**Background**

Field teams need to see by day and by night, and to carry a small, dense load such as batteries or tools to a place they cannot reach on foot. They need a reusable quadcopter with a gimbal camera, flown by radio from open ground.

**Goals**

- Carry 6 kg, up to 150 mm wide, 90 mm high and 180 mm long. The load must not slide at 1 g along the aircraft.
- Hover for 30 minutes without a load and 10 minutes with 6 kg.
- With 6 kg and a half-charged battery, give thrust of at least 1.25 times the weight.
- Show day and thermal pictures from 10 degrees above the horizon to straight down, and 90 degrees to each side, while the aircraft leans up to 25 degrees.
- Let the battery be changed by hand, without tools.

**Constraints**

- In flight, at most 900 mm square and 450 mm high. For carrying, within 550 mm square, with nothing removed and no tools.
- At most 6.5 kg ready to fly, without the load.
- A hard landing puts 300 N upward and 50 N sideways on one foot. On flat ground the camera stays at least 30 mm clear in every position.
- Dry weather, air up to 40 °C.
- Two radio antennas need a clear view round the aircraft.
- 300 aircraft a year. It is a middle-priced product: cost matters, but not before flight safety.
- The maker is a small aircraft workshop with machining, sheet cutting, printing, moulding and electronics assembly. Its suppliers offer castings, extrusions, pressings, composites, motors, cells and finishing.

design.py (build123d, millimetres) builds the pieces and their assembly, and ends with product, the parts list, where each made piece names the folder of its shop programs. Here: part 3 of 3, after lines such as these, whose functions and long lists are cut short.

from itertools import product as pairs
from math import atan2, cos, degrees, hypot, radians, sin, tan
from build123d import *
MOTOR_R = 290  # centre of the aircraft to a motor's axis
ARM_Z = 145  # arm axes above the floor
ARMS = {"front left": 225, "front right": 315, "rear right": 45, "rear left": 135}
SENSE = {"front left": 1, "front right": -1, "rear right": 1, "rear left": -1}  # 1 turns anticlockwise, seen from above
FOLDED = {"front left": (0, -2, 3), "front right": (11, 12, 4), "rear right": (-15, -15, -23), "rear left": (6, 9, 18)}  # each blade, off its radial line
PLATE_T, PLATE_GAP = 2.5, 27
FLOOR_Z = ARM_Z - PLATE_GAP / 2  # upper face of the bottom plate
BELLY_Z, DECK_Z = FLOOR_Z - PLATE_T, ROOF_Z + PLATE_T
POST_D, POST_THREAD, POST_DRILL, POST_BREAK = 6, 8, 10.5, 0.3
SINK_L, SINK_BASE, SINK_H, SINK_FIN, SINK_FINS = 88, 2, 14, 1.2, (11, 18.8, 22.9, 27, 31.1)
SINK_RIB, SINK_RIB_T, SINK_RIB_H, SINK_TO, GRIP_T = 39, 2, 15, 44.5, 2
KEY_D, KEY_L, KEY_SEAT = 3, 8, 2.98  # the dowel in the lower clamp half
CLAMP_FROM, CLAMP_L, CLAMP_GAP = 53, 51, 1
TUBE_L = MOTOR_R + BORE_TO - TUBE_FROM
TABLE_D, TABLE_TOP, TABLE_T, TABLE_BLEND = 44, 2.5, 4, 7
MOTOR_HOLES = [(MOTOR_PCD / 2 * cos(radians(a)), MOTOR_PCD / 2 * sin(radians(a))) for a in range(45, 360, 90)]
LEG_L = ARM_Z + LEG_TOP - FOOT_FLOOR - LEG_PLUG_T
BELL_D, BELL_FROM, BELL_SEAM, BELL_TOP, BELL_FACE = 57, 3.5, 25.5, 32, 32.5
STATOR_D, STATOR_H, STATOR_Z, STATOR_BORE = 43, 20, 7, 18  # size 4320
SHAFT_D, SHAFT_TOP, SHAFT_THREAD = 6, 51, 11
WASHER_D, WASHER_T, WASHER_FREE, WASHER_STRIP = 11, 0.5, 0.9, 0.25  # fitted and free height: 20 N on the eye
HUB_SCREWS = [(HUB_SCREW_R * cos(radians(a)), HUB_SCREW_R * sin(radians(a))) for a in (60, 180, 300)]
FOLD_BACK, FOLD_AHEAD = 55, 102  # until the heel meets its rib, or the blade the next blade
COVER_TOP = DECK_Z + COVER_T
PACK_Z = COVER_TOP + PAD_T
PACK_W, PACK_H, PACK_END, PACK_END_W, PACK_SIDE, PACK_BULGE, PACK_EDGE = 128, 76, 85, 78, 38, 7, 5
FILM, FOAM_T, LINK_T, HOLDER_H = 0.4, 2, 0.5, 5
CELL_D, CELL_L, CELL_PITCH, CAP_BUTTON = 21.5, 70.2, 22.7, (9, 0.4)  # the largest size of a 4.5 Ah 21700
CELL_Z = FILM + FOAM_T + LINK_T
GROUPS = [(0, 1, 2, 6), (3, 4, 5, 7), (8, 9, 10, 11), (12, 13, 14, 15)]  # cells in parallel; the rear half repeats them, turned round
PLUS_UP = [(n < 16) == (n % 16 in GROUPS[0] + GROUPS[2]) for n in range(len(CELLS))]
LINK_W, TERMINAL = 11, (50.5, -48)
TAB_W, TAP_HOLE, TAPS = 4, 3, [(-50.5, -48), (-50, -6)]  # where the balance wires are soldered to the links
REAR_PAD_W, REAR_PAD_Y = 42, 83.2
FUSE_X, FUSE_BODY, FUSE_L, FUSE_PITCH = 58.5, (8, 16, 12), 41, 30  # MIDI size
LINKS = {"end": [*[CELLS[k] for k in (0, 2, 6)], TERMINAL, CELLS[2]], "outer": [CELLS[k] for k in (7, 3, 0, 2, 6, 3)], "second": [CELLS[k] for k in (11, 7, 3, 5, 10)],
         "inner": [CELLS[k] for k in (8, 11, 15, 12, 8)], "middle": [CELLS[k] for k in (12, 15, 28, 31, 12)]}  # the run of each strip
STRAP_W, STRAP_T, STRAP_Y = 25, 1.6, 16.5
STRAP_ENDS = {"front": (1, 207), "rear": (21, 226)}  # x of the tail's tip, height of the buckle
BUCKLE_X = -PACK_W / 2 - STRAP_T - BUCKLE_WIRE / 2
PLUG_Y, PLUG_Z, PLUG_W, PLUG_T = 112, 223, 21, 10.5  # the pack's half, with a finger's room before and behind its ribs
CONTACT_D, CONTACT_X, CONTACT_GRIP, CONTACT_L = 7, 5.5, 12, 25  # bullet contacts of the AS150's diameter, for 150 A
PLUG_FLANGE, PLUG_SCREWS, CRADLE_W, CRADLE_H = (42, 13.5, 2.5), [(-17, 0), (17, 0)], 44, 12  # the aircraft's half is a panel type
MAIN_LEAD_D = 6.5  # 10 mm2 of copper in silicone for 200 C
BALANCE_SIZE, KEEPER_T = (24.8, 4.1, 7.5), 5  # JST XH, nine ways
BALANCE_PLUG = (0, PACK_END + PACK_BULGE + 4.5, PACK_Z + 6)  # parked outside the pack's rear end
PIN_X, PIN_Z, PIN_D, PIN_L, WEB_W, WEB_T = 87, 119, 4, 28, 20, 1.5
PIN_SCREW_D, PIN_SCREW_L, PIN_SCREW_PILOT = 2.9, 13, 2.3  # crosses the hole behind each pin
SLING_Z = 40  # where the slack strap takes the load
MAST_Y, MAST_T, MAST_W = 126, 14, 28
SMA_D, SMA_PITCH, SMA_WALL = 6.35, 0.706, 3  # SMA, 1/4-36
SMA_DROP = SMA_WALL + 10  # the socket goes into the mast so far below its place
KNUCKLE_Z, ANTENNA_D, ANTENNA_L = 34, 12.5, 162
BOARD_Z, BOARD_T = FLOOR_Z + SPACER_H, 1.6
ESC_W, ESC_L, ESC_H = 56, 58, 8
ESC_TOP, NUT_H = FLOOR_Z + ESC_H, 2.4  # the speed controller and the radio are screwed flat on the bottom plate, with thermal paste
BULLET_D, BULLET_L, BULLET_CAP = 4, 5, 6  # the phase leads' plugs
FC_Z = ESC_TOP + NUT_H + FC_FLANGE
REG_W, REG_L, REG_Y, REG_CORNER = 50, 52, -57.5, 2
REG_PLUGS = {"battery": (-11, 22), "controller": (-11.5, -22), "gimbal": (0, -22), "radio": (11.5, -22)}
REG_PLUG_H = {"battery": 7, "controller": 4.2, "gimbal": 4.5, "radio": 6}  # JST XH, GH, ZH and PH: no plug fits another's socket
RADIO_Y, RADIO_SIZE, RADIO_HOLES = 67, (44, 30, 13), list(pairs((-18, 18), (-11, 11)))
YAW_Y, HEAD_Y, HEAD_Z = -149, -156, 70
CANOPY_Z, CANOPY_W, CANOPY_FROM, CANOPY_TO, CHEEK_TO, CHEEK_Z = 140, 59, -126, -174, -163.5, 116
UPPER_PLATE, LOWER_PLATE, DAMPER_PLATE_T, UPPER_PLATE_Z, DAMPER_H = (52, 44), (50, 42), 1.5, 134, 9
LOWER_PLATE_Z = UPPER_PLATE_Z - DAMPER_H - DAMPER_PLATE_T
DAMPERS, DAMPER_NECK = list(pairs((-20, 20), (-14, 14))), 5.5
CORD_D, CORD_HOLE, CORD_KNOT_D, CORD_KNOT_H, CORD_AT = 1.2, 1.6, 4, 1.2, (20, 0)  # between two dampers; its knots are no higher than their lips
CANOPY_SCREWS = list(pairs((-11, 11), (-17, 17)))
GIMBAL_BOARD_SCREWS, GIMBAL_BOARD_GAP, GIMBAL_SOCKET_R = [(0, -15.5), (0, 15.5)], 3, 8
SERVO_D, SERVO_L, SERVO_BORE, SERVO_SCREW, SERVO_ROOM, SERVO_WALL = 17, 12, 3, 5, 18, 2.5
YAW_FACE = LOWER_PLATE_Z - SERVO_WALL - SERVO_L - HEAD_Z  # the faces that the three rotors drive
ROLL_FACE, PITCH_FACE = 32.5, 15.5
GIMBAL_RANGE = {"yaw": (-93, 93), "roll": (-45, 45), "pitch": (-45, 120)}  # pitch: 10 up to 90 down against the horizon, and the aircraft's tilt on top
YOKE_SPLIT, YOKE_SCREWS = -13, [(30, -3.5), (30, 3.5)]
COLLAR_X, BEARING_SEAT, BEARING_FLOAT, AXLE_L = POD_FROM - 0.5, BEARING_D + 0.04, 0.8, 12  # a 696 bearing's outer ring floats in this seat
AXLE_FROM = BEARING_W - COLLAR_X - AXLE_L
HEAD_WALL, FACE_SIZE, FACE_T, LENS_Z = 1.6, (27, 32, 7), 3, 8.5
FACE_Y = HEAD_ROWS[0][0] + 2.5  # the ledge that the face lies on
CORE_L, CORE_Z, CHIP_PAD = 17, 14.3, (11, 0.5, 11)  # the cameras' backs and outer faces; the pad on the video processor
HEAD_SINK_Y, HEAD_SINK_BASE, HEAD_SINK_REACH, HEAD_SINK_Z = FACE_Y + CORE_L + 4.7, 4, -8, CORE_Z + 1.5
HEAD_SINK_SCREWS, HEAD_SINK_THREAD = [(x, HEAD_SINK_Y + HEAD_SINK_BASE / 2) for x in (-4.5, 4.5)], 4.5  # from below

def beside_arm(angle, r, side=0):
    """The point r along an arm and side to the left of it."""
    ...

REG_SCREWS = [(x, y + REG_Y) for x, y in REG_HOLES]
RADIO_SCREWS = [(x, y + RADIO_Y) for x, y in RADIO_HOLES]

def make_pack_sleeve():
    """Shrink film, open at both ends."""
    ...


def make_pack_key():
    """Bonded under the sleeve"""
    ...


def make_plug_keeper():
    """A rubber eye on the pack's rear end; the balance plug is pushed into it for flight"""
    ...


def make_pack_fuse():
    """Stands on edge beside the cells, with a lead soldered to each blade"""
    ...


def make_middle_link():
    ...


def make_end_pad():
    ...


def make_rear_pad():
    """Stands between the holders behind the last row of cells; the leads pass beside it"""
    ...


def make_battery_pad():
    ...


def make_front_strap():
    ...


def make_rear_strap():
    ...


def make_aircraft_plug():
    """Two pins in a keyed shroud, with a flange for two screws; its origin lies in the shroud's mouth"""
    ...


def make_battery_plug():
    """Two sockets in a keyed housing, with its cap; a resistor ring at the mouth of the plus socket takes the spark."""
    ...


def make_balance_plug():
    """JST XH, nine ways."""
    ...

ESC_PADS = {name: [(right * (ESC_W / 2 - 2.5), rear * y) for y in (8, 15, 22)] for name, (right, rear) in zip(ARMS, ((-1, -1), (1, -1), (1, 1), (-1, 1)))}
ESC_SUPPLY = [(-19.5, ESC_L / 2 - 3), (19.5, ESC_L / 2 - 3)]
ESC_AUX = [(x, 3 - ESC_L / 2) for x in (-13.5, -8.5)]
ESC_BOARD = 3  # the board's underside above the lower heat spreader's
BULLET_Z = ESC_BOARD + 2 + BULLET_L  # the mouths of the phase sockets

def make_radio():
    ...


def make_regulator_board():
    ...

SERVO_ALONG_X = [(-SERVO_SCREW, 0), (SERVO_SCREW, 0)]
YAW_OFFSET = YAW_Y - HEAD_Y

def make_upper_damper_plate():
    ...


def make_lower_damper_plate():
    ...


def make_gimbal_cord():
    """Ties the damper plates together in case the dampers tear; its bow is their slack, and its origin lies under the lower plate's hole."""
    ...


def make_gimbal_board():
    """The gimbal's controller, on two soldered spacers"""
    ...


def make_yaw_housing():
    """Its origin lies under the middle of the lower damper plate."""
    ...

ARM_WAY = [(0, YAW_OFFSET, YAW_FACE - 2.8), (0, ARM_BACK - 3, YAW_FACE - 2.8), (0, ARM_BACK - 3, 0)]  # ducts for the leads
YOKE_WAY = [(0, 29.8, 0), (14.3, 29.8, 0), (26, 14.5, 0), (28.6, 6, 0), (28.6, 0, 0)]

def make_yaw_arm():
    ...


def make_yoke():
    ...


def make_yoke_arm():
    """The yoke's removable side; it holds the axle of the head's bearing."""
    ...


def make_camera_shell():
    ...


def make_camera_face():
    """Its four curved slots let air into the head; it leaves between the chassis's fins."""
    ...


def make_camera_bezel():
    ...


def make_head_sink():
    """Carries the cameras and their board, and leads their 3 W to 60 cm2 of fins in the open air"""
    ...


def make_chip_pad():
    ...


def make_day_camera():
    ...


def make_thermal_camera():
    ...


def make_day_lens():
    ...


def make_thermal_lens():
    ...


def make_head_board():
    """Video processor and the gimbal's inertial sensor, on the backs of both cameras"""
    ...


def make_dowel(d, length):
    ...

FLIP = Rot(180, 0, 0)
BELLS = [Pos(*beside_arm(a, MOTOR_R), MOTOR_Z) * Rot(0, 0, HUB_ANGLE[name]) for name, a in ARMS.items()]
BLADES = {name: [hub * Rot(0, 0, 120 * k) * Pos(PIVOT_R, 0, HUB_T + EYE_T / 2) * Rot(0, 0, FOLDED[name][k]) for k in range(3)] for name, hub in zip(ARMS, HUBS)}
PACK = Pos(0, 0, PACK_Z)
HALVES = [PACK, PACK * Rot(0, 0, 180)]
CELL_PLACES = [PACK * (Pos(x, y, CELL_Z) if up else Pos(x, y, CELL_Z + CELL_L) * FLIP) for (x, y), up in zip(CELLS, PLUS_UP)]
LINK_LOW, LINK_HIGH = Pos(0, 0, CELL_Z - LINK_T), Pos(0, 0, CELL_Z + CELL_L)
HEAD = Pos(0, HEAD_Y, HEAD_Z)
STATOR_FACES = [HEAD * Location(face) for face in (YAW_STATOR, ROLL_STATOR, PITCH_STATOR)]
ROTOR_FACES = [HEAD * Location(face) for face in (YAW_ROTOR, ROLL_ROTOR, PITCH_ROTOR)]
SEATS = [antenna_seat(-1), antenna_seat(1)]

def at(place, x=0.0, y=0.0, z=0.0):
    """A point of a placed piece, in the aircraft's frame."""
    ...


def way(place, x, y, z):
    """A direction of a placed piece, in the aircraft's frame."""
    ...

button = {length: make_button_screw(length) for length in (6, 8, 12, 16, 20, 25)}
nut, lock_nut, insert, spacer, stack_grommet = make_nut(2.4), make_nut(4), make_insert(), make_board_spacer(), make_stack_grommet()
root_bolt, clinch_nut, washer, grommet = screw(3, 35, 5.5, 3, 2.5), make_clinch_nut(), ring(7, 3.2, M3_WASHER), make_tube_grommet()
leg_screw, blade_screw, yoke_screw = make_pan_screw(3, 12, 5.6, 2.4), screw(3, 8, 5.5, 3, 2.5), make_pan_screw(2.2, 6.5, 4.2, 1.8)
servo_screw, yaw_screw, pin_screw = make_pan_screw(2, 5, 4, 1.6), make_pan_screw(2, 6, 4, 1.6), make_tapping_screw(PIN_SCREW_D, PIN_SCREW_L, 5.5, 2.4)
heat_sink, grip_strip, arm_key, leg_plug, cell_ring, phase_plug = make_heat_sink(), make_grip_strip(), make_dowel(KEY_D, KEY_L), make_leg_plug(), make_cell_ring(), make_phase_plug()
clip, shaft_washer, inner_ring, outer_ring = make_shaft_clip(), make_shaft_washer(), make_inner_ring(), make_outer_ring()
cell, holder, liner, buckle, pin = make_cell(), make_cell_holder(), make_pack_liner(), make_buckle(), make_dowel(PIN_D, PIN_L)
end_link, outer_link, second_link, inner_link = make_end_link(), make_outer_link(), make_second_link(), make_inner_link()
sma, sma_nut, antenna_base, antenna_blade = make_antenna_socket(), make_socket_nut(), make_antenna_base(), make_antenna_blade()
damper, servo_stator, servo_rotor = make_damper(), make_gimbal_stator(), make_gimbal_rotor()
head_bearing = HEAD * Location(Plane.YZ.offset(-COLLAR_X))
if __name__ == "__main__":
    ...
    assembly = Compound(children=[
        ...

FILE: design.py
        Pos(0, REG_Y, BOARD_Z) * make_regulator_board(),  # Regulator board-1
        *[Pos(x, y, FLOOR_Z) * spacer for x, y in REG_SCREWS],  # Board spacer
        *[Pos(x, y, BELLY_Z - (SINK_BASE if y > -SINK_TO else 0)) * FLIP * button[16] for x, y in REG_SCREWS],  # Board screw
        *[Pos(x, y, BOARD_Z + BOARD_T) * lock_nut for x, y in REG_SCREWS],  # Board nut
        Pos(0, RADIO_Y, FLOOR_Z) * make_radio(),  # Radio-1
        *[Pos(x, y, BELLY_Z) * FLIP * button[8] for x, y in RADIO_SCREWS],  # Radio screw, thread lock
        *[seat * sma for seat in SEATS],  # Antenna socket
        *[seat * Rot(0, 0, 30) * sma_nut for seat in SEATS],  # Socket nut
        *[seat * antenna_base for seat in SEATS],  # Antenna base
        *[seat * Pos(0, 0, KNUCKLE_Z) * antenna_blade for seat in SEATS],  # Antenna whip
        Pos(0, 0, COVER_TOP) * make_battery_pad(),  # Battery pad-1
        *[place * cell for place in CELL_PLACES],  # Battery cell
        *[place * Pos(0, 0, CELL_L - CAP_BUTTON[1]) * cell_ring for place in CELL_PLACES],  # Cell ring
        PACK * Pos(FUSE_X, 0, CELL_Z + HOLDER_H) * make_pack_fuse(),  # Pack fuse-1
        *[PACK * Pos(0, 0, z) * holder for z in (CELL_Z, CELL_Z + CELL_L - HOLDER_H)],  # Cell holder
        *[half * LINK_HIGH * end_link for half in HALVES],  # End link

        *[half * LINK_LOW * outer_link for half in HALVES],  # Outer link
        *[half * LINK_HIGH * second_link for half in HALVES],  # Second link
        *[half * LINK_LOW * inner_link for half in HALVES],  # Inner link
        PACK * LINK_HIGH * make_middle_link(),  # Middle link-1
        *[PACK * Pos(0, 0, z) * liner for z in (FILM, PACK_H - FILM - FOAM_T)],  # Pack liner
        PACK * Pos(0, FILM + FOAM_T - PACK_END, PACK_H / 2) * Rot(90, 0, 0) * make_end_pad(),  # End pad-1
        PACK * Pos(0, REAR_PAD_Y, PACK_H / 2) * Rot(90, 0, 0) * make_rear_pad(),  # Rear pad-1
        PACK * make_pack_sleeve(),  # Pack sleeve-1
        PACK * make_pack_key(),  # Pack key-1
        Pos(0, 0, BALANCE_PLUG[2] + 1) * make_plug_keeper(),  # Plug keeper-1
        Pos(0, -STRAP_Y) * make_front_strap(),  # Front strap-1
        Pos(0, STRAP_Y) * make_rear_strap(),  # Rear strap-1
        *[Pos(BUCKLE_X, s * STRAP_Y, z) * buckle for s, (_, z) in zip((-1, 1), STRAP_ENDS.values())],  # Buckle
        Pos(*BALANCE_PLUG) * make_balance_plug(),  # Balance plug-1
        Pos(0, PLUG_Y, PLUG_Z) * make_aircraft_plug(),  # Aircraft plug-1
        *[Pos(x, y + PLUG_Y, PLUG_Z) * button[8] for x, y in PLUG_SCREWS],  # Plug screw, nylon patch
        Pos(0, PLUG_Y, PLUG_Z) * make_battery_plug(),  # Battery plug-1
        Pos(0, YAW_Y, UPPER_PLATE_Z) * make_upper_damper_plate(),  # Upper damper plate-1
        *[Pos(x, y + YAW_Y, CANOPY_Z - 2) * button[6] for x, y in CANOPY_SCREWS],  # Canopy screw, nylon patch
        *[Pos(x, y + YAW_Y, UPPER_PLATE_Z) * FLIP * clinch_nut for x, y in CANOPY_SCREWS],  # Canopy nut
        *[Pos(x, y + YAW_Y, UPPER_PLATE_Z - DAMPER_H / 2) * damper for x, y in DAMPERS],  # Damper
        Pos(CORD_AT[0], CORD_AT[1] + YAW_Y, LOWER_PLATE_Z) * make_gimbal_cord(),  # Gimbal cord-1
        Pos(0, YAW_Y, LOWER_PLATE_Z) * make_lower_damper_plate(),  # Lower damper plate-1
        Pos(0, YAW_Y, LOWER_PLATE_Z + DAMPER_PLATE_T) * make_gimbal_board(),  # Gimbal board-1
        Pos(0, YAW_Y, LOWER_PLATE_Z) * make_yaw_housing(),  # Yaw housing-1
        *[face * FLIP * servo_stator for face in STATOR_FACES],  # Gimbal stator
        *[face * Pos(0, 0, -SERVO_L) * servo_rotor for face in ROTOR_FACES],  # Gimbal rotor
        *[STATOR_FACES[0] * Pos(x, y, SERVO_WALL + DAMPER_PLATE_T) * yaw_screw for x, y in SERVO_ALONG_X],  # Yaw screw, thread lock
        *[face * Pos(x, y, SERVO_WALL) * servo_screw for face in [*STATOR_FACES[1:], *ROTOR_FACES] for x, y in SERVO_ALONG_X],  # Gimbal screw, thread lock
        *[Pos(x, y + YAW_Y, LOWER_PLATE_Z) * FLIP * servo_screw for x, y in GIMBAL_BOARD_SCREWS],  # Gimbal screw, thread lock
        HEAD * make_yaw_arm(),  # Yaw arm-1
        HEAD * make_yoke(),  # Yoke-1
        HEAD * make_yoke_arm(),  # Yoke arm-1
        *[HEAD * Pos(YOKE_SPLIT - 2, y, z) * Rot(0, -90, 0) * yoke_screw for y, z in YOKE_SCREWS],  # Yoke screw
        HEAD * Location(Plane.YZ.offset(AXLE_FROM)) * make_dowel(SHAFT_D, AXLE_L),  # Pitch axle-1
        head_bearing * inner_ring,  # Head bearing inner ring-1
        head_bearing * outer_ring,  # Head bearing outer ring-1
        HEAD * make_camera_shell(),  # Camera shell-1
        HEAD * make_camera_face(),  # Camera face-1
        HEAD * make_camera_bezel(),  # Camera bezel-1
        HEAD * Pos(0, FACE_Y, LENS_Z) * make_day_camera(),  # Day camera-1
        HEAD * Pos(0, FACE_Y, -LENS_Z) * make_thermal_camera(),  # Thermal camera-1
        HEAD * Pos(0, FACE_Y - FACE_T + 1, LENS_Z) * Rot(90, 0, 0) * make_day_lens(),  # Day lens-1
        HEAD * Pos(0, FACE_Y - FACE_T + 1, -LENS_Z) * Rot(90, 0, 0) * make_thermal_lens(),  # Thermal lens-1
        HEAD * Pos(0, FACE_Y + CORE_L) * make_head_board(),  # Head board-1
        HEAD * Pos(0, HEAD_SINK_Y) * make_chip_pad(),  # Chip pad-1
        HEAD * make_head_sink(),  # Head sink-1
        *[HEAD * Pos(x, y, -HEAD_SINK_Z - SERVO_WALL) * FLIP * yaw_screw for x, y in HEAD_SINK_SCREWS],  # Head screw, thread lock
    ])

    def some(piece, count, first=1):
        return [f"{piece}-{n}" for n in range(first, first + count)]

    def of_arm(k, piece, count=1):
        return some(piece, count, k * count + 1)

    def put(copies, x=0.0, y=0.0, z=0.0, travel=20):
        return {"put": [copies] if isinstance(copies, str) else copies, "from": [x, y, z], "travel": travel}

    def made(folder, material, finish):
        return {"folder": folder, "material": material, "finish": finish}

    def bought(name, finish, material, grams, *threads, **more):
        return {"bought": name, "finish": finish, "material": material, "grams": grams, **({"threads": list(threads)} if threads else {}), **more}

    def stock(name, finish="stainless steel 304"):
        return {"bought": name, "finish": finish}

    def tapped(d, pitch, start, end, male=False):
        return {"male": male, "d": d, "pitch": pitch, "from": list(start), "to": list(end)}

    def cable(d, colour, *points):
        """Points are (x, y, z) on the frame, or (body, x, y, z); the cable runs smoothly through them."""
        named = [p if isinstance(p[0], str) else ("frame", *p) for p in points]
        spots = [Vector(*p[1:]) for p in named]
        legs = [(b - a).normalized() for a, b in zip(spots, spots[1:])]
        runs = [(b - a).length for a, b in zip(spots, spots[1:])]
        ways = [legs[0], *[(a * q + b * p).normalized() if max(p, q) < 2.5 * min(p, q) else (a if p > q else b) for a, b, p, q in zip(legs, legs[1:], runs, runs[1:])], legs[-1]]
        return {"d": d, "finish": WIRES[colour], "through": [[p[0], [round(v, 2) for v in s], [round(v, 3) for v in w]] for p, s, w in zip(named, spots, ways)]}

    def lead(d, colour, *corners):
        """Corners are (body, point, radius); the lead runs straight from bend to bend."""
        spots = [Vector(*corner[1]) for corner in corners]
        ways = [(b - a).normalized() for a, b in zip(spots, spots[1:])]
        through = [(corners[0][0], spots[0], ways[0])]
        for (body, _, radius), spot, before, after in zip(corners[1:], spots[1:], ways, ways[1:]):
            reach = radius * tan(radians(before.get_angle(after)) / 2)
            through += [(body, spot - before * reach, before), (body, spot + after * reach, after)]
        through.append((corners[-1][0], spots[-1], ways[-1]))
        return {"d": d, "finish": WIRES[colour], "through": [[body, [round(v, 2) for v in s], [round(v, 3) for v in w]] for body, s, w in through]}

    ALU, STEEL = "aluminium 6061-T6", "steel C45"
    BLACK, ANODISED, GREY = "#222326 plastic", "#17181b anodised", "#3a3b3e plastic"
    WIRES = {"red": "#e8352a plastic", "black": "black rubber", "yellow": "#e8c070 plastic", "white": "#c8c8c8 plastic"}
    MOTOR = "brushless outrunner motor 4320, 350 rpm/V, 8S, 60 A peak, N42SH magnets"
    SERVO = "hollow-shaft brushless gimbal motor 17 x 12 with bearings and magnetic encoder, 12 V"
    ANTENNA = "hinged 5 GHz blade antenna with friction knuckle, SMA"
    DAY, THERMAL = "day camera module with lens, 5 V", "thermal camera core 384 x 288 with lens, 5 V"
    STRAP = "hook-and-loop battery strap 25 x 550"
    FIXED = [("Motor base", 1), ("Motor stator", 1), ("Motor winding", 1), ("Motor bearing outer ring", 2)]
    TURNING = [("Motor bell", 1), ("Motor flux ring", 1), ("Motor magnets", 1), ("Motor shaft", 1), ("Motor shaft washer", 1), ("Motor shaft clip", 1), ("Motor bearing inner ring", 2)]
    PROPELLER = [("Propeller hub", 1), ("Hub screw, thread lock", 3), ("Spring washer", 3), ("Hub plate", 1), ("Pivot screw, thread lock", 3), ("Shaft nut", 1)]

    def parts(k, kinds):
        return [copy for piece, count in kinds for copy in of_arm(k, piece, count)]

    BLADE_COPIES = {name: of_arm(k // 2, "Propeller blade CCW" if SENSE[name] > 0 else "Propeller blade CW", 3) for k, name in enumerate(ARMS)}
    FLOWN_OUT = {f"{name} fold {n + 1}": -SENSE[name] * FOLDED[name][n] for name in ARMS for n in range(3)}  # spinning pulls every blade straight
    LOW_LINKS = [(f"{piece}-{h + 1}", [c + 16 * h for g in groups for c in GROUPS[g]]) for h in (0, 1) for piece, groups in (("Outer link", (0, 1)), ("Inner link", (2, 3)))]
    HIGH_LINKS = [(f"{piece}-{h + 1}", [c + 16 * h for g in groups for c in GROUPS[g]]) for h in (0, 1) for piece, groups in (("End link", (0,)), ("Second link", (1, 2)))]
    HIGH_LINKS.append(("Middle link-1", [c + 16 * h for h in (0, 1) for c in GROUPS[3]]))

    def arm_steps(k, angle):
        out, left = (*beside_arm(angle, 1), 0), (*beside_arm(angle, 0, 1), 0)
        return {"group": f"arm {k + 1}", "steps": [
            put(of_arm(k, "Motor mount"), z=1), put(parts(k, FIXED + TURNING), z=1, travel=40), put(of_arm(k, "Motor screw, thread lock", 4), z=-1),
            put(of_arm(k, "Arm tube"), *[-v for v in out], travel=60), put(of_arm(k, "Key screw, thread lock"), z=1), put(of_arm(k, "Pinch screw, thread lock", 2), *[-v for v in left], travel=25),
            put(of_arm(k, "Tube grommet"), *[-v for v in out]), put(of_arm(k, "Leg socket"), z=-1), put(of_arm(k, "Leg nut", 4), z=-1), put(of_arm(k, "Clamp strip", 2), z=1), put(of_arm(k, "Leg screw", 4), z=1),
            put(of_arm(k, "Leg tube"), z=-1, travel=30), put(of_arm(k, "Leg plug"), z=-1), put(of_arm(k, "Foot"), z=-1)]}

    def block_steps(name, copy, first, *more):
        return {"group": name, "steps": [put(copy, z=1), put([f"Insert-{first}", f"Insert-{first + 2}"], z=1), put([f"Insert-{first + 1}", f"Insert-{first + 3}"], z=-1), *more]}

    def phase_lead(name, n):
        """14 AWG; the three lie in a bunch in the tube, and side by side in the motor's vent."""
        angle, (x, y) = ARMS[name], ESC_PADS[name][n]
        side, low = (n - 1) * (1 if x * y > 0 else -1), 0.6 if n == 1 else -2.6
        bow = [(a * (1 if x > 0 else -1), b * (1 if y > 0 else -1), ARM_Z + low) for a, b in (((34, 15), (36.5, 27)), ((31.5, 19.5), (33.5, 29)), ())[n]]
        run = [(CLAMP_FROM + 1, 1.85, low), (CLAMP_FROM + 20, 1.85, low), (MOTOR_R - 44, 1.85, low), (MOTOR_R - 30, 3.6, -2.5), (MOTOR_R - 22.5, 3.6, 0.3), (MOTOR_R - 19, 3.6, TABLE_TOP + STATOR_Z - 2.5)]
        return cable(3.5, "black", (x, y, FLOOR_Z + BULLET_Z + BULLET_CAP / 2), *bow, *[(*beside_arm(angle, r, side * spread), ARM_Z + z) for r, spread, z in run])

    def balance_wire(n, x, y, on_top):
        """From a link through the holder, round the cells, out of the sleeve, and by a free tail of 80 mm into way n of the plug."""
        side, way_x = 1 if x > 0 else -1, 10 - 2.5 * n
        z, (_, plug_y, plug_z) = PACK_Z + (46 if side > 0 else 28) + 1.1 * n, BALANCE_PLUG
        lane = [(side * a, b, z) for a, b in ((59.5, -34), (61.5, -16), (61.5, 10), (60.5, 32), (50, 58), (37, 79), (24, 85)) if b > y + 9]
        tail = [(way_x, b, PACK_Z + c) for b, c in ((87.5, 27), (93, 26.5), (97, 33), (97.5, 47), (101, 52), (104.5, 47), (104, 30), (97.5, 20))]
        return cable(0.9, "white", (x, y, LINK_Z if on_top else PACK_Z + CELL_Z), (x, y, z + (9 if on_top else -9)), *lane, (way_x + 3 * side, 84.5, PACK_Z + 32), *tail,
                     (way_x, plug_y, plug_z + BALANCE_SIZE[2]))

    PAD_Z, PLUG_TOP = FLOOR_Z + ESC_BOARD + 2.6, PLUG_Z + 22
    LINK_Z, FC_PLUG_Z, GIMBAL_PLUG_Z = PACK_Z + CELL_Z + CELL_L, FC_Z + BOARD_T + 1.5, LOWER_PLATE_Z + DAMPER_PLATE_T + GIMBAL_BOARD_GAP + 2
    REG = {name: (x, y + REG_Y, BOARD_Z + BOARD_T + REG_PLUG_H[name]) for name, (x, y) in REG_PLUGS.items()}
    RADIO_TOP, HARNESS_Y = FLOOR_Z + RADIO_SIZE[2], YAW_Y + 17.5
    LEAD_D, LEAD_RING, LEAD_BEND = 0.7, 0.95, 2.6  # the gimbal's leads: three to five fine cores, whose crimped ends go through the shafts and then click into their plugs
    PAIR = (("black", 1), ("white", -1))  # a motor's phases and its encoder; the head's supply and its signals

    def in_head(body, *corners):
        return [(body, at(HEAD, *c[:3]), *c[3:]) for c in corners]

    def from_board(angle):
        """From the socket that lies at that angle into the gimbal board's hole; the leads keep their places round the yaw shaft's bore."""
        (x, y), (a, b) = beside_arm(angle, GIMBAL_SOCKET_R + 0.7), beside_arm(angle, LEAD_RING)
        return [("frame", (x, YAW_Y + y, GIMBAL_PLUG_Z)), ("frame", (a, YAW_Y + b, GIMBAL_PLUG_Z + 0.3), LEAD_BEND)]

    def to_roll(angle):
        """Down the yaw shaft and along the yaw arm's duct."""
        (x, y), (_, back, z) = beside_arm(angle, LEAD_RING), ARM_WAY[1]
        return [*from_board(angle), *in_head("gimbal yaw", (x, YAW_OFFSET + y, z + y, LEAD_BEND), (x, back + y, z + y, 12 + y))]

    def to_pitch(angle, z):
        """On through the roll shaft and along the yoke's duct, z above its middle."""
        x, y = beside_arm(angle, LEAD_RING)
        duct = [(*YOKE_WAY[0][:2], z, LEAD_BEND), *[(a, b, z, 6) for a, b, _ in YOKE_WAY[1:3]]]
        return [*to_roll(angle), *in_head("gimbal yaw", (0.6 * x, ARM_WAY[2][1] + 0.4 * y, z, LEAD_BEND)), *in_head("gimbal roll", *duct)]

    FUSE_Z, (OUTER_TAP, INNER_TAP) = PACK_Z + CELL_Z + HOLDER_H + FUSE_BODY[2] / 2, TAPS
    FRONT_TAPS = [(TERMINAL[0] - 3.3, TERMINAL[1], True), (*OUTER_TAP, False), (*OUTER_TAP, True), (*INNER_TAP, False)]
    BALANCE_TAPS = [*FRONT_TAPS, (*INNER_TAP, True), *[(-x, -y, on_top) for x, y, on_top in FRONT_TAPS[::-1]]]  # from plus to minus

    product = {
        "name": "Quadcopter with gimbal camera",
        "yearly": 300,
        "pieces": {
            "Bottom plate": made("bottom_plate", ALU, ANODISED),
            "Top plate": made("top_plate", ALU, ANODISED),
            "Heat sink": made("heat_sink", "aluminium 6063-T6", ANODISED),
            "Grip strip": made("grip_strip", "rubber EPDM", "black rubber"),
            "Standoff": {**made("standoff", ALU, ANODISED), "threads": [tapped(3, 0.5, (0, 0, 0), (0, 0, POST_THREAD)), tapped(3, 0.5, (0, 0, PLATE_GAP), (0, 0, PLATE_GAP - POST_THREAD))]},
            "Root clamp": made("root_clamp", ALU, ANODISED),
            "Arm tube": bought(f"roll-wrapped carbon fibre tube 16 x 14 x {TUBE_L}, cut to length and cross-drilled", "#38383a plastic", "carbon fibre", 14.5),
            "Arm dowel": stock(f"ISO2338 {KEY_D}x{KEY_L}"),
            "Tube grommet": bought("silicone sleeve grommet for a 14 mm bore", "black rubber", "silicone", 0.6),
            "Leg tube": bought(f"roll-wrapped carbon fibre tube 12 x 10 x {LEG_L}", "#4a4647 plastic", "carbon fibre", 7),
            "Leg plug": bought("nylon end plug for a 12 x 1 tube", BLACK, "PA6", 0.6),
            "Motor mount": made("motor_mount", ALU, ANODISED),
            "Leg socket": made("leg_socket", "PETG", BLACK),
            "Clamp strip": made("clamp_strip", ALU, ANODISED),
            "Foot": made("foot", "rubber EPDM", "black rubber"),
            "Body cover": made("body_cover", "PETG", "#24262e plastic"),
            "Nose bracket": made("nose_bracket", "ASA", GREY),
            "Antenna mast": made("antenna_mast", "ASA", "#24262e plastic"),
            "Strap bar": made("strap_bar", "ASA", GREY),
            "Cargo strap": bought("hook-and-loop cinch strap with a sewn eye, polyester 20 x 600, 600 N", "#161616 plastic", "fabric", 14, flexible=True),
            "Strap pin": stock(f"ISO2338 {PIN_D}x{PIN_L}"),
            "Motor base": bought(MOTOR, ANODISED, ALU, 22, *[tapped(4, 0.7, (x, y, 0), (x, y, 4)) for x, y in MOTOR_HOLES]),
            "Motor stator": bought(MOTOR, "#4b5a52 paint", "electrical steel M270-35A", 88),
            "Motor winding": bought(MOTOR, "#4a2a18 paint", "copper", 42),
            "Motor bearing outer ring": bought(MOTOR, "bearing steel 100Cr6", "bearing steel 100Cr6", 2.7),
            "Motor bearing inner ring": bought(MOTOR, "bearing steel 100Cr6", "bearing steel 100Cr6", 1.2),
            "Motor shaft": bought(MOTOR, "stainless steel 420", "stainless steel 420", 11, tapped(6, 1, (0, 0, SHAFT_TOP), (0, 0, SHAFT_TOP - SHAFT_THREAD), True)),
            "Motor shaft washer": bought(MOTOR, "brass C260", "brass C260", 0.1),
            "Motor shaft clip": bought(MOTOR, "stainless steel 304", "stainless spring steel 301", 0.3),
            "Motor bell": bought(MOTOR, ANODISED, ALU, 16, *[tapped(3, 0.5, (x, y, BELL_FACE), (x, y, BELL_FACE - 4.9)) for x, y in HUB_SCREWS]),
            "Motor flux ring": bought(MOTOR, "#202124 paint", STEEL, 55),
            "Motor magnets": bought(MOTOR, "chrome", "neodymium", 48),
            "Propeller hub": made("propeller_hub", "aluminium 7075-T6", ANODISED),
            "Hub plate": made("hub_plate", ALU, ANODISED),
            "Propeller blade CCW": made("blade_ccw", "PA6-GF30", GREY),
            "Propeller blade CW": made("blade_cw", "PA6-GF30", GREY),
            "Spring washer": bought(f"curved spring washer {WASHER_D} x 5.4 x {WASHER_STRIP}, free height {WASHER_FREE}, 50 N/mm", "stainless steel 304", "stainless spring steel 301", 0.1, flexible=True),
            "Shaft nut": bought("low flange lock nut M6 with nylon insert", ANODISED, "aluminium 7075-T6", 1, tapped(6, 1, (0, 0, 0), (0, 0, 5.6))),
            "Speed controller": bought("four-channel brushless speed controller 8S, 80 A a channel, with heat spreaders, bullet sockets and a limit on the pack's current, set to 150 A", "#2c2c30 paint", ALU, 52),
            "Phase plug": bought("insulated right-angle bullet plug 4 mm, 70 A", BLACK, "brass C360", 1),
            "Flight controller": bought("flight controller board with inertial sensor and barometer, 5 V", "#1d3a2a plastic", "FR4", 11),
            "Bulk capacitor": bought("capacitor bank on an insulated base, 6 x 150 uF 50 V polymer hybrid, 27 A ripple", "#9a9ea6 paint", ALU, 12),
            "Regulator board": made("regulator_board", "FR4", "green plastic"),
            "Radio": bought("control and video radio air unit 12 V 8 W in a finned case", "#55575c paint", ALU, 40, *[tapped(3, 0.5, (x, y, 0), (x, y, 7)) for x, y in RADIO_HOLES]),
            "Stack grommet": bought("silicone stack grommet M3 for a 4 mm hole, with two flanges 6 x 2", "blue rubber", "silicone", 0.1),
            "Board spacer": bought("nylon spacer 6 x 3.2 x 3.5", "white plastic", "PA6", 0.1),
            "Antenna socket": bought("SMA bulkhead socket on a coaxial lead", "brass C360", "brass C360", 4, tapped(SMA_D, SMA_PITCH, (0, 0, 9), (0, 0, -SMA_WALL), True)),
            "Socket nut": bought("SMA nut 1/4-36", "brass C360", "brass C360", 0.4, tapped(SMA_D, SMA_PITCH, (0, 0, 0), (0, 0, 2))),
            "Antenna base": bought(ANTENNA, BLACK, "ASA", 7, tapped(SMA_D, SMA_PITCH, (0, 0, 3.5), (0, 0, 9))),
            "Antenna whip": bought(ANTENNA, BLACK, "ASA", 10),
            "Battery pad": made("battery_pad", "rubber EPDM", "black rubber"),
            "Battery cell": bought("lithium-ion battery cell 21700, 3.6 V 4.5 Ah, 45 A", "#8b9096 plastic", "steel DC01", 70),
            "Cell ring": bought("self-adhesive fish-paper insulator ring 21 x 10 x 0.4", "#5f7d5a plastic", "card", 0.1),
            "Pack fuse": bought("MIDI fuse 175 A 58 V", "#4a3f8f plastic", "copper", 4),
            "Cell holder": made("cell_holder", "phenolic laminate", "#5a3a22 plastic"),
            **{f"{kind.capitalize()} link": made(f"{kind}_link", "copper", "copper") for kind in LINKS},
            "Pack liner": made("pack_liner", "foam", "#303030 plastic"),
            "End pad": made("end_pad", "foam", "#262626 plastic"),
            "Rear pad": made("rear_pad", "foam", "#262626 plastic"),
            "Pack sleeve": bought("PVC heat-shrink sleeve, 330 flat x 230", "#14a9f5 plastic", "PVC", 28, flexible=True),
            "Pack key": made("pack_key", "PETG", BLACK),
            "Plug keeper": made("plug_keeper", "rubber EPDM", "black rubber"),
            "Front strap": bought(STRAP, "#1a1a1c plastic", "fabric", 11, flexible=True),
            "Rear strap": bought(STRAP, "#1a1a1c plastic", "fabric", 11, flexible=True),
            "Buckle": bought("welded wire buckle for 25 mm webbing", "stainless steel 304", "stainless steel 304", 1.3),
            "Aircraft plug": bought("two-pole panel plug with 7 mm AS150 contacts, male, 150 A, 200 A for 10 s", "#f5c02c plastic", "PA6", 17),
            "Battery plug": bought("two-pole anti-spark plug with 7 mm AS150 contacts, female, 150 A, 200 A for 10 s", "#f5c02c plastic", "PA6", 14),
            "Balance plug": bought("JST XH plug, nine ways", "white plastic", "PA6", 0.8),
            "Upper damper plate": made("upper_damper_plate", ALU, ANODISED),
            "Lower damper plate": made("lower_damper_plate", ALU, ANODISED),
            "Damper": bought("silicone gimbal damper ball 12 x 9", "#303033 rubber", "silicone", 0.7),
            "Gimbal cord": bought("braided polyester cord 1.2 mm, knotted at both ends", "#161616 plastic", "fabric", 0.1, flexible=True),
            "Gimbal board": bought("three-axis gimbal controller board, 12 V", "#15171a plastic", "FR4", 4, *[tapped(2, 0.4, (x, y, 0), (x, y, 4)) for x, y in GIMBAL_BOARD_SCREWS]),
            "Gimbal stator": bought(SERVO, "#4a2a18 paint", ALU, 5.5, *[tapped(2, 0.4, (x, y, 0), (x, y, 3.8)) for x, y in SERVO_ALONG_X]),
            "Gimbal rotor": bought(SERVO, ANODISED, ALU, 4.5, *[tapped(2, 0.4, (x, y, SERVO_L), (x, y, SERVO_L - 3.6)) for x, y in SERVO_ALONG_X]),
            **{piece: made(piece.lower().replace(" ", "_"), "PA12", "#29292c plastic") for piece in ("Yaw housing", "Yaw arm", "Yoke", "Yoke arm", "Camera shell", "Camera face")},
            "Camera bezel": made("camera_bezel", "PA12", "#e8813a plastic"),
            "Pitch axle": stock("ISO2338 6x12"),
            "Head bearing inner ring": stock("BEARING 696"),
            "Head bearing outer ring": stock("BEARING 696"),
            "Day camera": bought(DAY, BLACK, ALU, 7),
            "Day lens": bought(DAY, "#141c38 plastic", "glass", 0.1),
            "Thermal camera": bought(THERMAL, BLACK, ALU, 12),
            "Thermal lens": bought(THERMAL, "chrome", "glass", 0.1),
            "Head board": bought("dual-camera video board with inertial sensor, conformal-coated, 5 V", "#1d3a2a plastic", "FR4", 3),
            "Chip pad": bought("silicone thermal pad 11 x 11 x 0.5, 3 W/mK", "#8fa3b8 rubber", "silicone", 0.2),
            "Head sink": {**made("head_sink", ALU, ANODISED), "threads": [tapped(2, 0.4, (x, y, -HEAD_SINK_Z), (x, y, HEAD_SINK_THREAD - HEAD_SINK_Z)) for x, y in HEAD_SINK_SCREWS]},
            **{piece: stock(f"ISO7380 M3x{length}") for piece, length in (("Ear screw, thread lock", 6), ("Plate screw, nylon patch", 8), ("Radio screw, thread lock", 8), ("Sink screw, thread lock", 8),
                                                                         ("Plug screw, nylon patch", 8), ("Canopy screw, nylon patch", 6), ("Cover screw, nylon patch", 12), ("Board screw", 16),
                                                                         ("Bar screw, nylon patch", 20), ("Stack screw", 25))},
            "Key screw, thread lock": stock("ISO7380 M3x6", "blackened steel"),
            "Root bolt, thread lock": stock("ISO4762 M3x35"),
            "Motor screw, thread lock": stock("ISO7380 M4x8"),
            "Hub screw, thread lock": stock("ISO4762 M3x6", "blackened steel"),
            "Pinch screw, thread lock": stock("ISO4762 M3x20", "blackened steel"),
            "Leg screw": stock("ISO7045 M3x12"),
            "Pivot screw, thread lock": stock("ISO4762 M3x8"),
            "Gimbal screw, thread lock": stock("ISO7045 M2x5"),
            "Yaw screw, thread lock": stock("ISO7045 M2x6"),
            "Head screw, thread lock": stock("ISO7045 M2x6"),
            "Yoke screw": stock("TAPPING 2.2x6.5"),
            "Pin screw": stock(f"TAPPING {PIN_SCREW_D}x{PIN_SCREW_L}", "blackened steel"),
            "Bar washer": stock("ISO7089 M3"),
            "Root nut": stock("ISO4032 M3"),
            "Stack nut, thread lock": stock("ISO4032 M3"),
            "Board nut": stock("ISO10511 M3"),
            "Leg nut": stock("ISO10511 M3"),
            "Canopy nut": stock("CLINCH M3"),
            "Insert": stock("INSERT M3x6", "brass C360"),
        },
        "bodies": {
            "frame": ["Bottom plate-1"],
            **{f"{name} rotor": parts(k, TURNING + PROPELLER) for k, name in enumerate(ARMS)},
            **{f"{name} blade {n + 1}": [BLADE_COPIES[name][n]] for name in ARMS for n in range(3)},
            "gimbal yaw": ["Yaw arm-1", "Gimbal rotor-1", "Gimbal stator-2", *some("Gimbal screw, thread lock", 2), *some("Gimbal screw, thread lock", 2, 5)],
            "gimbal roll": ["Yoke-1", "Yoke arm-1", "Pitch axle-1", *some("Yoke screw", 2), "Gimbal rotor-2", "Gimbal stator-3", "Head bearing inner ring-1", *some("Gimbal screw, thread lock", 2, 3), *some("Gimbal screw, thread lock", 2, 7)],
            "camera head": ["Camera shell-1", "Camera face-1", "Camera bezel-1", "Day camera-1", "Day lens-1", "Thermal camera-1", "Thermal lens-1", "Head board-1", "Gimbal rotor-3",
                            "Head bearing outer ring-1", *some("Gimbal screw, thread lock", 2, 9), "Head sink-1", "Chip pad-1", *some("Head screw, thread lock", 2)],
            "left antenna": ["Antenna whip-1"],
            "right antenna": ["Antenna whip-2"],
        },
        "joins": [
            *[[f"Root clamp-{k + n}", f"Arm tube-{k}", "clamp"] for k in range(1, 5) for n in (0, 4)],
            *[[f"{a}-{k}", f"{b}-{k}", how] for k in range(1, 5) for a, b, how in (("Motor mount", "Arm tube", "clamp"), ("Tube grommet", "Arm tube", "press"), ("Arm dowel", "Root clamp", "press"),
                                                                                ("Leg tube", "Leg socket", "glue"), ("Leg plug", "Leg tube", "press"), ("Foot", "Leg tube", "press"))],
            *[[copy, f"Motor mount-{k + 1}", "clamp"] for k in range(4) for copy in of_arm(k, "Clamp strip", 2)],  # toe clamps, which draw the socket up against the mount's keel
            *[[f"Insert-{n}", "Nose bracket-1" if n < 5 else "Antenna mast-1", "press"] for n in range(1, 11)],  # knurled, and melted in with a hot iron
            *[[f"Grip strip-{n}", f"Heat sink-{n}", "glue"] for n in (1, 2)],
            *[[pin_copy, "Cargo strap-1", "tie"] for pin_copy in some("Strap pin", 2)],  # one pin lies in the strap's sewn eye, and the strap is turned round the other and closed on itself
            *[[copy, "Upper damper plate-1", "press"] for copy in some("Canopy nut", 4)],  # clinched: the sheet flows into the nut's groove
            ["Bulk capacitor-1", "Speed controller-1", "solder"], ["Bulk capacitor-1", "Bottom plate-1", "glue"],
            ["Battery pad-1", "Body cover-1", "glue"],
            *[[copy, "Speed controller-1", "press"] for copy in some("Phase plug", 12)],  # plugged by hand, and held by their sprung contacts
            ["Battery plug-1", "Aircraft plug-1", "press"],  # plugged by hand, and held by its sprung contacts
            *[[copy, holder_copy, "glue"] for copy in some("Battery cell", 32) for holder_copy in some("Cell holder", 2)],
            *[[f"Cell ring-{n}", f"Battery cell-{n}", "glue"] for n in range(1, 33)],
            *[[copy, f"Battery cell-{c + 1}", "weld"] for copy, cells in LOW_LINKS + HIGH_LINKS for c in cells],
            ["Pack liner-1", "Inner link-1", "glue"], ["Pack liner-2", "Middle link-1", "glue"], ["End pad-1", "Cell holder-1", "glue"], ["Rear pad-1", "Cell holder-1", "glue"],
            ["Pack fuse-1", "Cell holder-1", "glue"], ["Pack key-1", "Pack sleeve-1", "glue"], ["Plug keeper-1", "Pack sleeve-1", "glue"], ["Balance plug-1", "Plug keeper-1", "press"],
            *[[strap, "Pack sleeve-1", "tie"] for strap in ("Front strap-1", "Rear strap-1")],  # drawn tight through the buckle and closed by hook and loop
            ["Buckle-1", "Front strap-1", "linked"], ["Buckle-2", "Rear strap-1", "linked"],  # each strap comes with its buckle sewn in
            *[[copy, plate, "snap"] for copy in some("Damper", 4) for plate in ("Upper damper plate-1", "Lower damper plate-1")],  # the soft lips are pulled through the holes
            *[["Gimbal cord-1", plate, "tie"] for plate in ("Upper damper plate-1", "Lower damper plate-1")],  # a knot beyond each plate
            *[[copy, "Flight controller-1", "snap"] for copy in some("Stack grommet", 4)],  # one soft flange is pulled through the hole
            ["Pitch axle-1", "Yoke arm-1", "glue"], ["Head bearing inner ring-1", "Pitch axle-1", "press"],
            *[[copy, "Camera shell-1", "glue"] for copy in ("Camera face-1", "Camera bezel-1")],
            *[[copy, "Head sink-1", "glue"] for copy in ("Day camera-1", "Thermal camera-1", "Chip pad-1")],  # with heat-conducting adhesive
            *[[f"{kind} lens-1", f"{kind} camera-1", "glue"] for kind in ("Day", "Thermal")],  # each camera comes with its lens in place
            *[["Head board-1", copy, "solder"] for copy in ("Day camera-1", "Thermal camera-1")],  # board-to-board plugs, staked with adhesive
        ],
        "joints": [
            *[{"name": f"{name} rotor", "type": "hinge", "on": "frame", "moves": f"{name} rotor", "at": at(bell), "axis": [0, 0, 1]} for name, bell in zip(ARMS, BELLS)],
            {"name": "gimbal yaw", "type": "hinge", "on": "frame", "moves": "gimbal yaw", "at": at(HEAD, 0, YAW_OFFSET, YAW_FACE), "axis": [0, 0, 1], "range": list(GIMBAL_RANGE["yaw"])},
            {"name": "gimbal roll", "type": "hinge", "on": "gimbal yaw", "moves": "gimbal roll", "at": at(HEAD, 0, ROLL_FACE), "axis": [0, 1, 0], "range": list(GIMBAL_RANGE["roll"])},
            {"name": "gimbal pitch", "type": "hinge", "on": "gimbal roll", "moves": "camera head", "at": at(HEAD), "axis": [1, 0, 0], "range": list(GIMBAL_RANGE["pitch"])},
            *[{"name": f"{name} fold {n + 1}", "type": "hinge", "on": f"{name} rotor", "moves": f"{name} blade {n + 1}", "at": at(BLADES[name][n]), "axis": [0, 0, SENSE[name]],
               "range": [-FOLD_BACK - SENSE[name] * FOLDED[name][n], FOLD_AHEAD - SENSE[name] * FOLDED[name][n]], "holds_by": [f"Spring washer-{3 * k + n + 1}", BLADE_COPIES[name][n]]}
              for k, name in enumerate(ARMS) for n in range(3)],
            *[{"name": f"{side} antenna", "type": "hinge", "on": "frame", "moves": f"{side} antenna", "at": at(seat, 0, 0, KNUCKLE_Z), "axis": [0, -1, 0], "range": [0, 90],
               "holds_by": [f"Antenna base-{n}", f"Antenna whip-{n}"], **({"after": {"left antenna": 90}} if n == 2 else {})} for n, side, seat in zip((1, 2), ("left", "right"), SEATS)],
        ],
        # Rotors: 0.027 N m an ampere in the windings, 37 A lasting and 60 A at peak, 7,500 rpm under load. They start with 0.1 N m, until the blades have swung out.
        # Gimbal: direct drive, 4 kPa lasting and 8 kPa at peak in the air gap. The head is balanced within 1 mm; weight asks 0.0012 N m at most, at 30 degrees of tilt.
        "drives": [
            *[{"joint": f"{name} rotor", "by": [f"Motor stator-{k + 1}", f"Motor magnets-{k + 1}"], "rated": 1.0, "peak": 1.6, "speed": 45000} for k, name in enumerate(ARMS)],
            *[{"joint": f"gimbal {axis}", "by": [f"Gimbal stator-{n + 1}", f"Gimbal rotor-{n + 1}"], "rated": 0.004, "peak": 0.008, "speed": 180} for n, axis in enumerate(("yaw", "roll", "pitch"))],
        ],
        "tools": [{"on": "Cargo strap-1", "at": [0, 0, SLING_Z], "payload_kg": 6}],
        "carries": [{"on": some("Strap pin", 2), "newtons": 60}],
        "balances": True,

        # Pack rail: 8S4P lithium-ion, 28.8 V (33.6 V full), 18 Ah, cells for 180 A; 78 A in a hover with full payload. It runs in leads of 10 mm2 through the 175 A fuse in the plus lead
        #   and the 150 A plug pair to the four-channel speed controller, 80 A a channel. Each motor hangs on one channel by three plugged phase leads inside its arm.
        #   The speed controller measures the pack's current and limits it to the plug's 150 A (all four motors at their lasting torque), and to the cells' 180 A for 10 s, which plug, leads and fuse bear;
        #   a winding's 60 A flow only while its rotor speeds up, at part of the pack's voltage. The plug is the only hard isolation; disarming stops the motors.
        #   The pack has no protection board, which would cut the motors in flight: the flight controller watches its volts and current,
        #   and the charger watches each group through the nine balance wires.
        # Heat: the speed controller's 30 W and the radio's 7 W pass into the bottom plate and its two sinks, 0.95 W/K in the rotors' wash: 39 K over the air.
        # 12 V rail: regulator board, behind its own 2 A fuse, 1.5 A; feeds the radio and, through a further 750 mA fuse, the gimbal board. The gimbal board drives the three
        #   gimbal motors, reads their encoders, and feeds the head board and both cameras, by fine plugged leads through the hollow shafts.
        # 5 V rail: regulator board, behind its own 1 A fuse, 0.5 A; feeds the flight controller, which commands the speed controller and the gimbal and listens to the radio.
        # A lead between two boards, to a gimbal motor or to an encoder has several cores, its return among them, and is drawn as one cable
        "cables": [
            cable(MAIN_LEAD_D, "red", (*TERMINAL, LINK_Z), (*TERMINAL, 215), (53, -46, 197), (58, -38.5, 185), (60, -28, FUSE_Z + 0.5), (FUSE_X + 1, -FUSE_L / 2 + 1, FUSE_Z)),
            cable(MAIN_LEAD_D, "red", (FUSE_X + 1, FUSE_L / 2 - 1, FUSE_Z), (60, 31, FUSE_Z + 1), (54, 47, 186.5), (43.5, 66, 197), (33, 80.5, 203), (24, 85.4, 206.5), (17, 89.3, 206.5), (0, 90.5, 205.5),
                  (-14, 92, 207), (-17.5, 97.5, 215), (-19.5, 102, 226), (-23.5, 108, 238), (-27.5, 114, 252), (-22, 117, 263.5), (-11, 118, 267), (1, 116.5, 261),
                  (CONTACT_X, PLUG_Y, PLUG_TOP + 5), (CONTACT_X, PLUG_Y, PLUG_TOP)),
            cable(MAIN_LEAD_D, "black", (-TERMINAL[0], -TERMINAL[1], LINK_Z), (-TERMINAL[0], -TERMINAL[1], LINK_Z - 7), (-48, 54, 219), (-43, 66, 213), (-33.5, 80.2, 212), (-24, 85.3, 212), (-17, 89.5, 218),
                  (-12.5, 96, 227), (-13.5, 101, 237), (-19.5, 106, 249), (-21.5, 109, 260), (-19, 110, 267), (-13.5, 110.5, 269.5), (-8, 110.5, 267), (-CONTACT_X, PLUG_Y - 1, PLUG_TOP + 16),
                  (-CONTACT_X, PLUG_Y, PLUG_TOP + 8), (-CONTACT_X, PLUG_Y, PLUG_TOP)),
            *[balance_wire(n, *tap) for n, tap in enumerate(BALANCE_TAPS)],
            *[cable(MAIN_LEAD_D, colour, (s * CONTACT_X, PLUG_Y, PLUG_Z - CONTACT_L), (s * CONTACT_X, PLUG_Y, 169), (s * CONTACT_X, 107.7, 156.3), (s * CONTACT_X, 95, 151), (s * 6, 84, 151),
                    (s * 13, 66, 151), (x, 50, 148.5), (x, 36, 142), (x, y, PAD_Z + 2.5))
              for s, colour, (x, y) in zip((-1, 1), ("black", "red"), ESC_SUPPLY)],
            *[phase_lead(name, n) for name in ARMS for n in range(3)],
            *[cable(1.6, colour, (x, y, PAD_Z), *[(REG["battery"][0] + s * 1.25, *p) for p in ((-25.5, 146), (-27, 150.5), (-31, 152), (-34.7, 150.3), (-35.7, 146.5), REG["battery"][1:])])
              for s, colour, (x, y) in zip((-1, 1), ("black", "red"), ESC_AUX)],
            cable(1.2, "white", (0, 3.5 - ESC_L / 2, ESC_TOP), (0, -25.5, FC_PLUG_Z - 4), (0, -23.5, FC_PLUG_Z - 0.4), (0, -19.25, FC_PLUG_Z)),
            cable(1.6, "red", REG["controller"], (-11.5, -77, 150), (-13, -70, 154), (-24, -28, 154), (-26.5, -8, 152), (-24, -1, FC_PLUG_Z), (-19.25, 0, FC_PLUG_Z)),
            cable(2, "red", REG["radio"], (11.5, -77, 150), (13, -70, 154), (26, -28, 154), (26, 22, 154), (12, 42, 154), (6, 53, 151), (6, RADIO_Y - 10, RADIO_TOP)),
            cable(1.2, "white", (0, 19.25, FC_PLUG_Z), (0, 26, 150), (1, 44, 151), (2, 53, 149.5), (2, RADIO_Y - 10, RADIO_TOP)),
            cable(1.6, "red", REG["gimbal"], (0, -80.5, 146), (0, -84.5, 148.6), (-0.5, -91, 147.5), (-1, -100, 143), (-0.5, -114, 137), (-1.8, -125, 132), (-2, HARNESS_Y, GIMBAL_PLUG_Z + 0.4)),
            cable(1.6, "yellow", (19.25, 0, FC_PLUG_Z), (24, -1, FC_PLUG_Z), (26.5, -8, 150.5), (21, -30, 151), (6, -68, 152), (3, -85, 147.5), (2, -100, 144), (2, -114, 137.5), (0.3, -125, 132),
                  (0, HARNESS_Y, GIMBAL_PLUG_Z + 0.4)),
            cable(1.6, "white", (-6, RADIO_Y - 10, RADIO_TOP), (-6, 53, 151), (-12, 42, 154), (-29, 22, 154), (-29, -26, 152), (-6, -68, 151), (-4, -85, 146), (3.5, -104, 139), (4.5, -114, 136), (2.4, -125, 132),
                  (2, HARNESS_Y, GIMBAL_PLUG_Z + 0.4)),
            *[cable(2, "black", (s * 6, RADIO_Y + 15, 140), (s * 6, MAST_Y - 8, 141), (s * 6, MAST_Y, 144), (s * 6, MAST_Y + 2, 152), (s * 6, MAST_Y + 2, 214), (s * 10, MAST_Y + 2, 222.5),
                    (s * 29, MAST_Y + 1, 237.5), at(seat, 0, 0, -9))
              for s, seat in zip((-1, 1), SEATS)],
            *[lead(LEAD_D, colour, *from_board(90 + 22.5 * s), ("frame", (-0.45 * s, YAW_Y + 1.1, LOWER_PLATE_Z - SERVO_WALL - 0.3))) for colour, s in PAIR],
            *[lead(LEAD_D, colour, *to_roll(180 + 22.5 * s), *in_head("gimbal yaw", (-0.8 - 0.35 * s, ARM_WAY[2][1] + 0.3, 1, LEAD_BEND), (-0.8 - 0.35 * s, ROLL_FACE + SERVO_L - 0.2, 1)))
              for colour, s in PAIR],
            *[lead(LEAD_D, colour, *to_pitch(22.5 * s, z), *in_head("gimbal roll", (28.8, 4.5, z, LEAD_BEND), (PITCH_FACE + SERVO_L, 1.3, z))) for colour, s in PAIR for z in [0.65 + 0.33 * s]],
            *[lead(LEAD_D, colour, *to_pitch(270 + 22.5 * s, z), *in_head("gimbal roll", (28.7, 6, z, 6), (28.7, 0, z, LEAD_BEND)), *in_head("camera head", (13.5, 0, 0.4 * s, LEAD_BEND), (9.4, 2.6, 0.4 * s)))
              for colour, s in PAIR for z in [-0.65 + 0.33 * s]],
        ],
        "order": [
            *[arm_steps(k, angle) for k, angle in enumerate(ARMS.values())],
            block_steps("nose", "Nose bracket-1", 1),
            block_steps("mast", "Antenna mast-1", 5, put(some("Insert", 2, 9), z=1), put("Aircraft plug-1", y=-1), put(some("Plug screw, nylon patch", 2), z=1),
                        *[{"put": [f"Antenna socket-{n}"], "path": [way(seat, 0, 0, -SMA_DROP), [0, 20, 0]]} for n, seat in zip((1, 2), SEATS)],
                        *[put(f"Socket nut-{n}", *way(seat, 0, 0, 1)) for n, seat in zip((1, 2), SEATS)]),
            *[{"group": f"sink {n}", "steps": [put(f"Heat sink-{n}", z=1), put(f"Grip strip-{n}", z=-1)]} for n in (1, 2)],
            {"group": "bar", "steps": [put("Strap bar-1", z=1), {"put": ["Cargo strap-1"], "in_place": "threaded"}, put(some("Strap pin", 2), y=1, travel=40),
                                       put("Pin screw-1", x=-1), put("Pin screw-2", x=1)]},
            {"group": "pack", "steps": [
                put("Cell holder-1", z=1), put("Pack fuse-1", z=1), put(some("Battery cell", 32), z=1), put("Cell holder-2", z=1),
                *[put([f"Cell ring-{n + 1}" for n, up in enumerate(PLUS_UP) if up == (z > 0)], z=z) for z in (1, -1)],
                put([copy for copy, _ in HIGH_LINKS], z=1), put([copy for copy, _ in LOW_LINKS], z=-1), put("Rear pad-1", y=1), put("Pack liner-1", z=-1), put("Pack liner-2", z=1), put("End pad-1", y=-1),
                {"put": ["Pack sleeve-1"], "in_place": "wound"},  # slid on as a tube and shrunk with hot air
                put("Pack key-1", z=-1), put("Plug keeper-1", y=1), put("Balance plug-1", z=1, travel=10)]},
            {"group": "cameras", "steps": [put("Head sink-1", y=1), put("Chip pad-1", y=-1), put("Head board-1", y=-1), put(["Day camera-1", "Day lens-1"], y=-1), put(["Thermal camera-1", "Thermal lens-1"], y=-1)]},
            {"group": "head", "steps": [
                put("Camera shell-1", z=1), put(["Gimbal stator-3", "Gimbal rotor-3"], x=1), put(some("Gimbal screw, thread lock", 2, 9), x=-1, travel=6),
                put("Camera face-1", y=-1), put("Camera bezel-1", y=-1), put("@cameras", y=1, travel=50), put(some("Head screw, thread lock", 2), z=-1)]},
            {"group": "yoke side", "steps": [put("Yoke arm-1", z=1), put("Pitch axle-1", x=1), put(["Head bearing inner ring-1", "Head bearing outer ring-1"], x=1)]},
            {"group": "yoke", "steps": [
                put("Yoke-1", z=1), put(["Gimbal stator-2", "Gimbal rotor-2"], y=1), put(some("Gimbal screw, thread lock", 2, 7), y=-1), put("@head", x=-1, travel=70), put(some("Gimbal screw, thread lock", 2, 3), x=1),
                put("@yoke side", x=-1), put(some("Yoke screw", 2), x=-1)]},
            {"group": "upper plate", "steps": [put("Upper damper plate-1", z=1), put(some("Canopy nut", 4), z=-1)]},
            {"group": "gimbal", "steps": [
                put("Yaw arm-1", z=1), put(["Gimbal stator-1", "Gimbal rotor-1"], z=1), put(some("Gimbal screw, thread lock", 2, 5), z=-1), put("Yaw housing-1", z=1), put("Lower damper plate-1", z=1),
                put(some("Yaw screw, thread lock", 2), z=1), put("Gimbal board-1", z=1), put(some("Gimbal screw, thread lock", 2, 11), z=-1, travel=6), put(some("Damper", 4), z=1), put("@upper plate", z=1),
                {"put": ["Gimbal cord-1"], "in_place": "threaded"},
                put("@yoke", y=-1, travel=80), put(some("Gimbal screw, thread lock", 2), y=1)]},
            {"group": "power stage", "steps": [put("Speed controller-1", z=1), put("Bulk capacitor-1", z=1)]},
            {"group": "controller", "steps": [put("Flight controller-1", z=1), put(some("Stack grommet", 4), z=1)]},
            put("Bottom plate-1", z=1), put(some("Root clamp", 4), z=1), put(some("Arm dowel", 4), z=1), put(some("Ear screw, thread lock", 4), z=-1),
            put(some("Standoff", 6), z=1), put(some("Plate screw, nylon patch", 4, 7), z=-1),
            put("@sink 1", z=-1), put("@sink 2", z=-1), put(some("Sink screw, thread lock", 2), z=-1), put(some("Stack nut, thread lock", 2, 5), z=1),
            put(some("Stack screw", 4), z=-1, travel=40), put("@power stage", z=1, travel=30), put(some("Stack nut, thread lock", 4), z=1),
            put("@controller", z=1), put(some("Board nut", 4), z=1),
            put(some("Board screw", 4), z=-1, travel=30), put(some("Board spacer", 4), z=1), put("Regulator board-1", z=1), put(some("Board nut", 4, 5), z=1),
            put("Radio-1", z=1), put(some("Radio screw, thread lock", 4), z=-1), put("@nose", z=1, travel=60), put("@mast", z=1, travel=40), put(some("Plate screw, nylon patch", 4, 11), z=-1),
            put("@bar", z=-1), put(some("Bar washer", 2), z=-1), put(some("Bar screw, nylon patch", 2), z=-1, travel=22),
            *[put(f"@arm {k}", z=1, travel=40) for k in range(1, 5)], put(some("Phase plug", 12), z=1), put(some("Root clamp", 4, 5), z=1),
            put("@gimbal", y=-1, travel=90), put(some("Canopy screw, nylon patch", 4), z=1),  # every lead is plugged or soldered while the bay is open
            put("Top plate-1", z=1, travel=30), put(some("Root bolt, thread lock", 16), z=1, travel=45), put(some("Root nut", 16), z=-1), put(some("Ear screw, thread lock", 4, 5), z=1), put(some("Plate screw, nylon patch", 6), z=1),
            put("Body cover-1", z=1, travel=40), put(some("Cover screw, nylon patch", 4), z=1), put("Battery pad-1", z=1),
            *[put([f"Antenna base-{n}", f"Antenna whip-{n}"], *way(seat, 0, 0, 1)) for n, seat in zip((1, 2), SEATS)], put("@pack", z=1, travel=40),
            {"put": ["Front strap-1", "Rear strap-1"], "in_place": "threaded"}, {"put": some("Buckle", 2), "in_place": "threaded"},
            put(some("Propeller hub", 4), z=1), put(some("Hub screw, thread lock", 12), z=1), put(sum(BLADE_COPIES.values(), []), z=1), put(some("Spring washer", 12), z=1),
            put(some("Hub plate", 4), z=1), put(some("Pivot screw, thread lock", 12), z=1), put(some("Shaft nut", 4), z=1), put("Battery plug-1", z=1),
        ],
        "show": [
            {"move": {**{f"{name} rotor": SENSE[name] * turn for name in ARMS}, **FLOWN_OUT, "gimbal yaw": yaw, "gimbal roll": roll, "gimbal pitch": pitch}, "seconds": 1.5, "steady": True}
            for turn, yaw, roll, pitch in ((720, -70, 0, -25), (1800, 70, 0, 30), (2880, 0, 30, 85), (3600, 0, -20, 0))],
        "spec": {
            "grams": 5300,
            "volts": 28.8, "watts": 800, "run_hours": 0.5,  # in a hover without payload; with 6 kg it draws 2.2 kW and stays up for 12 minutes
            "use": "aircraft, outdoor", "rpm": 7500,
            "loads": [{"on": copy, "newtons": 100, "way": [0, 0, -1]} for copy in some("Strap pin", 2)],  # the strap, pulled tight
        },
    }
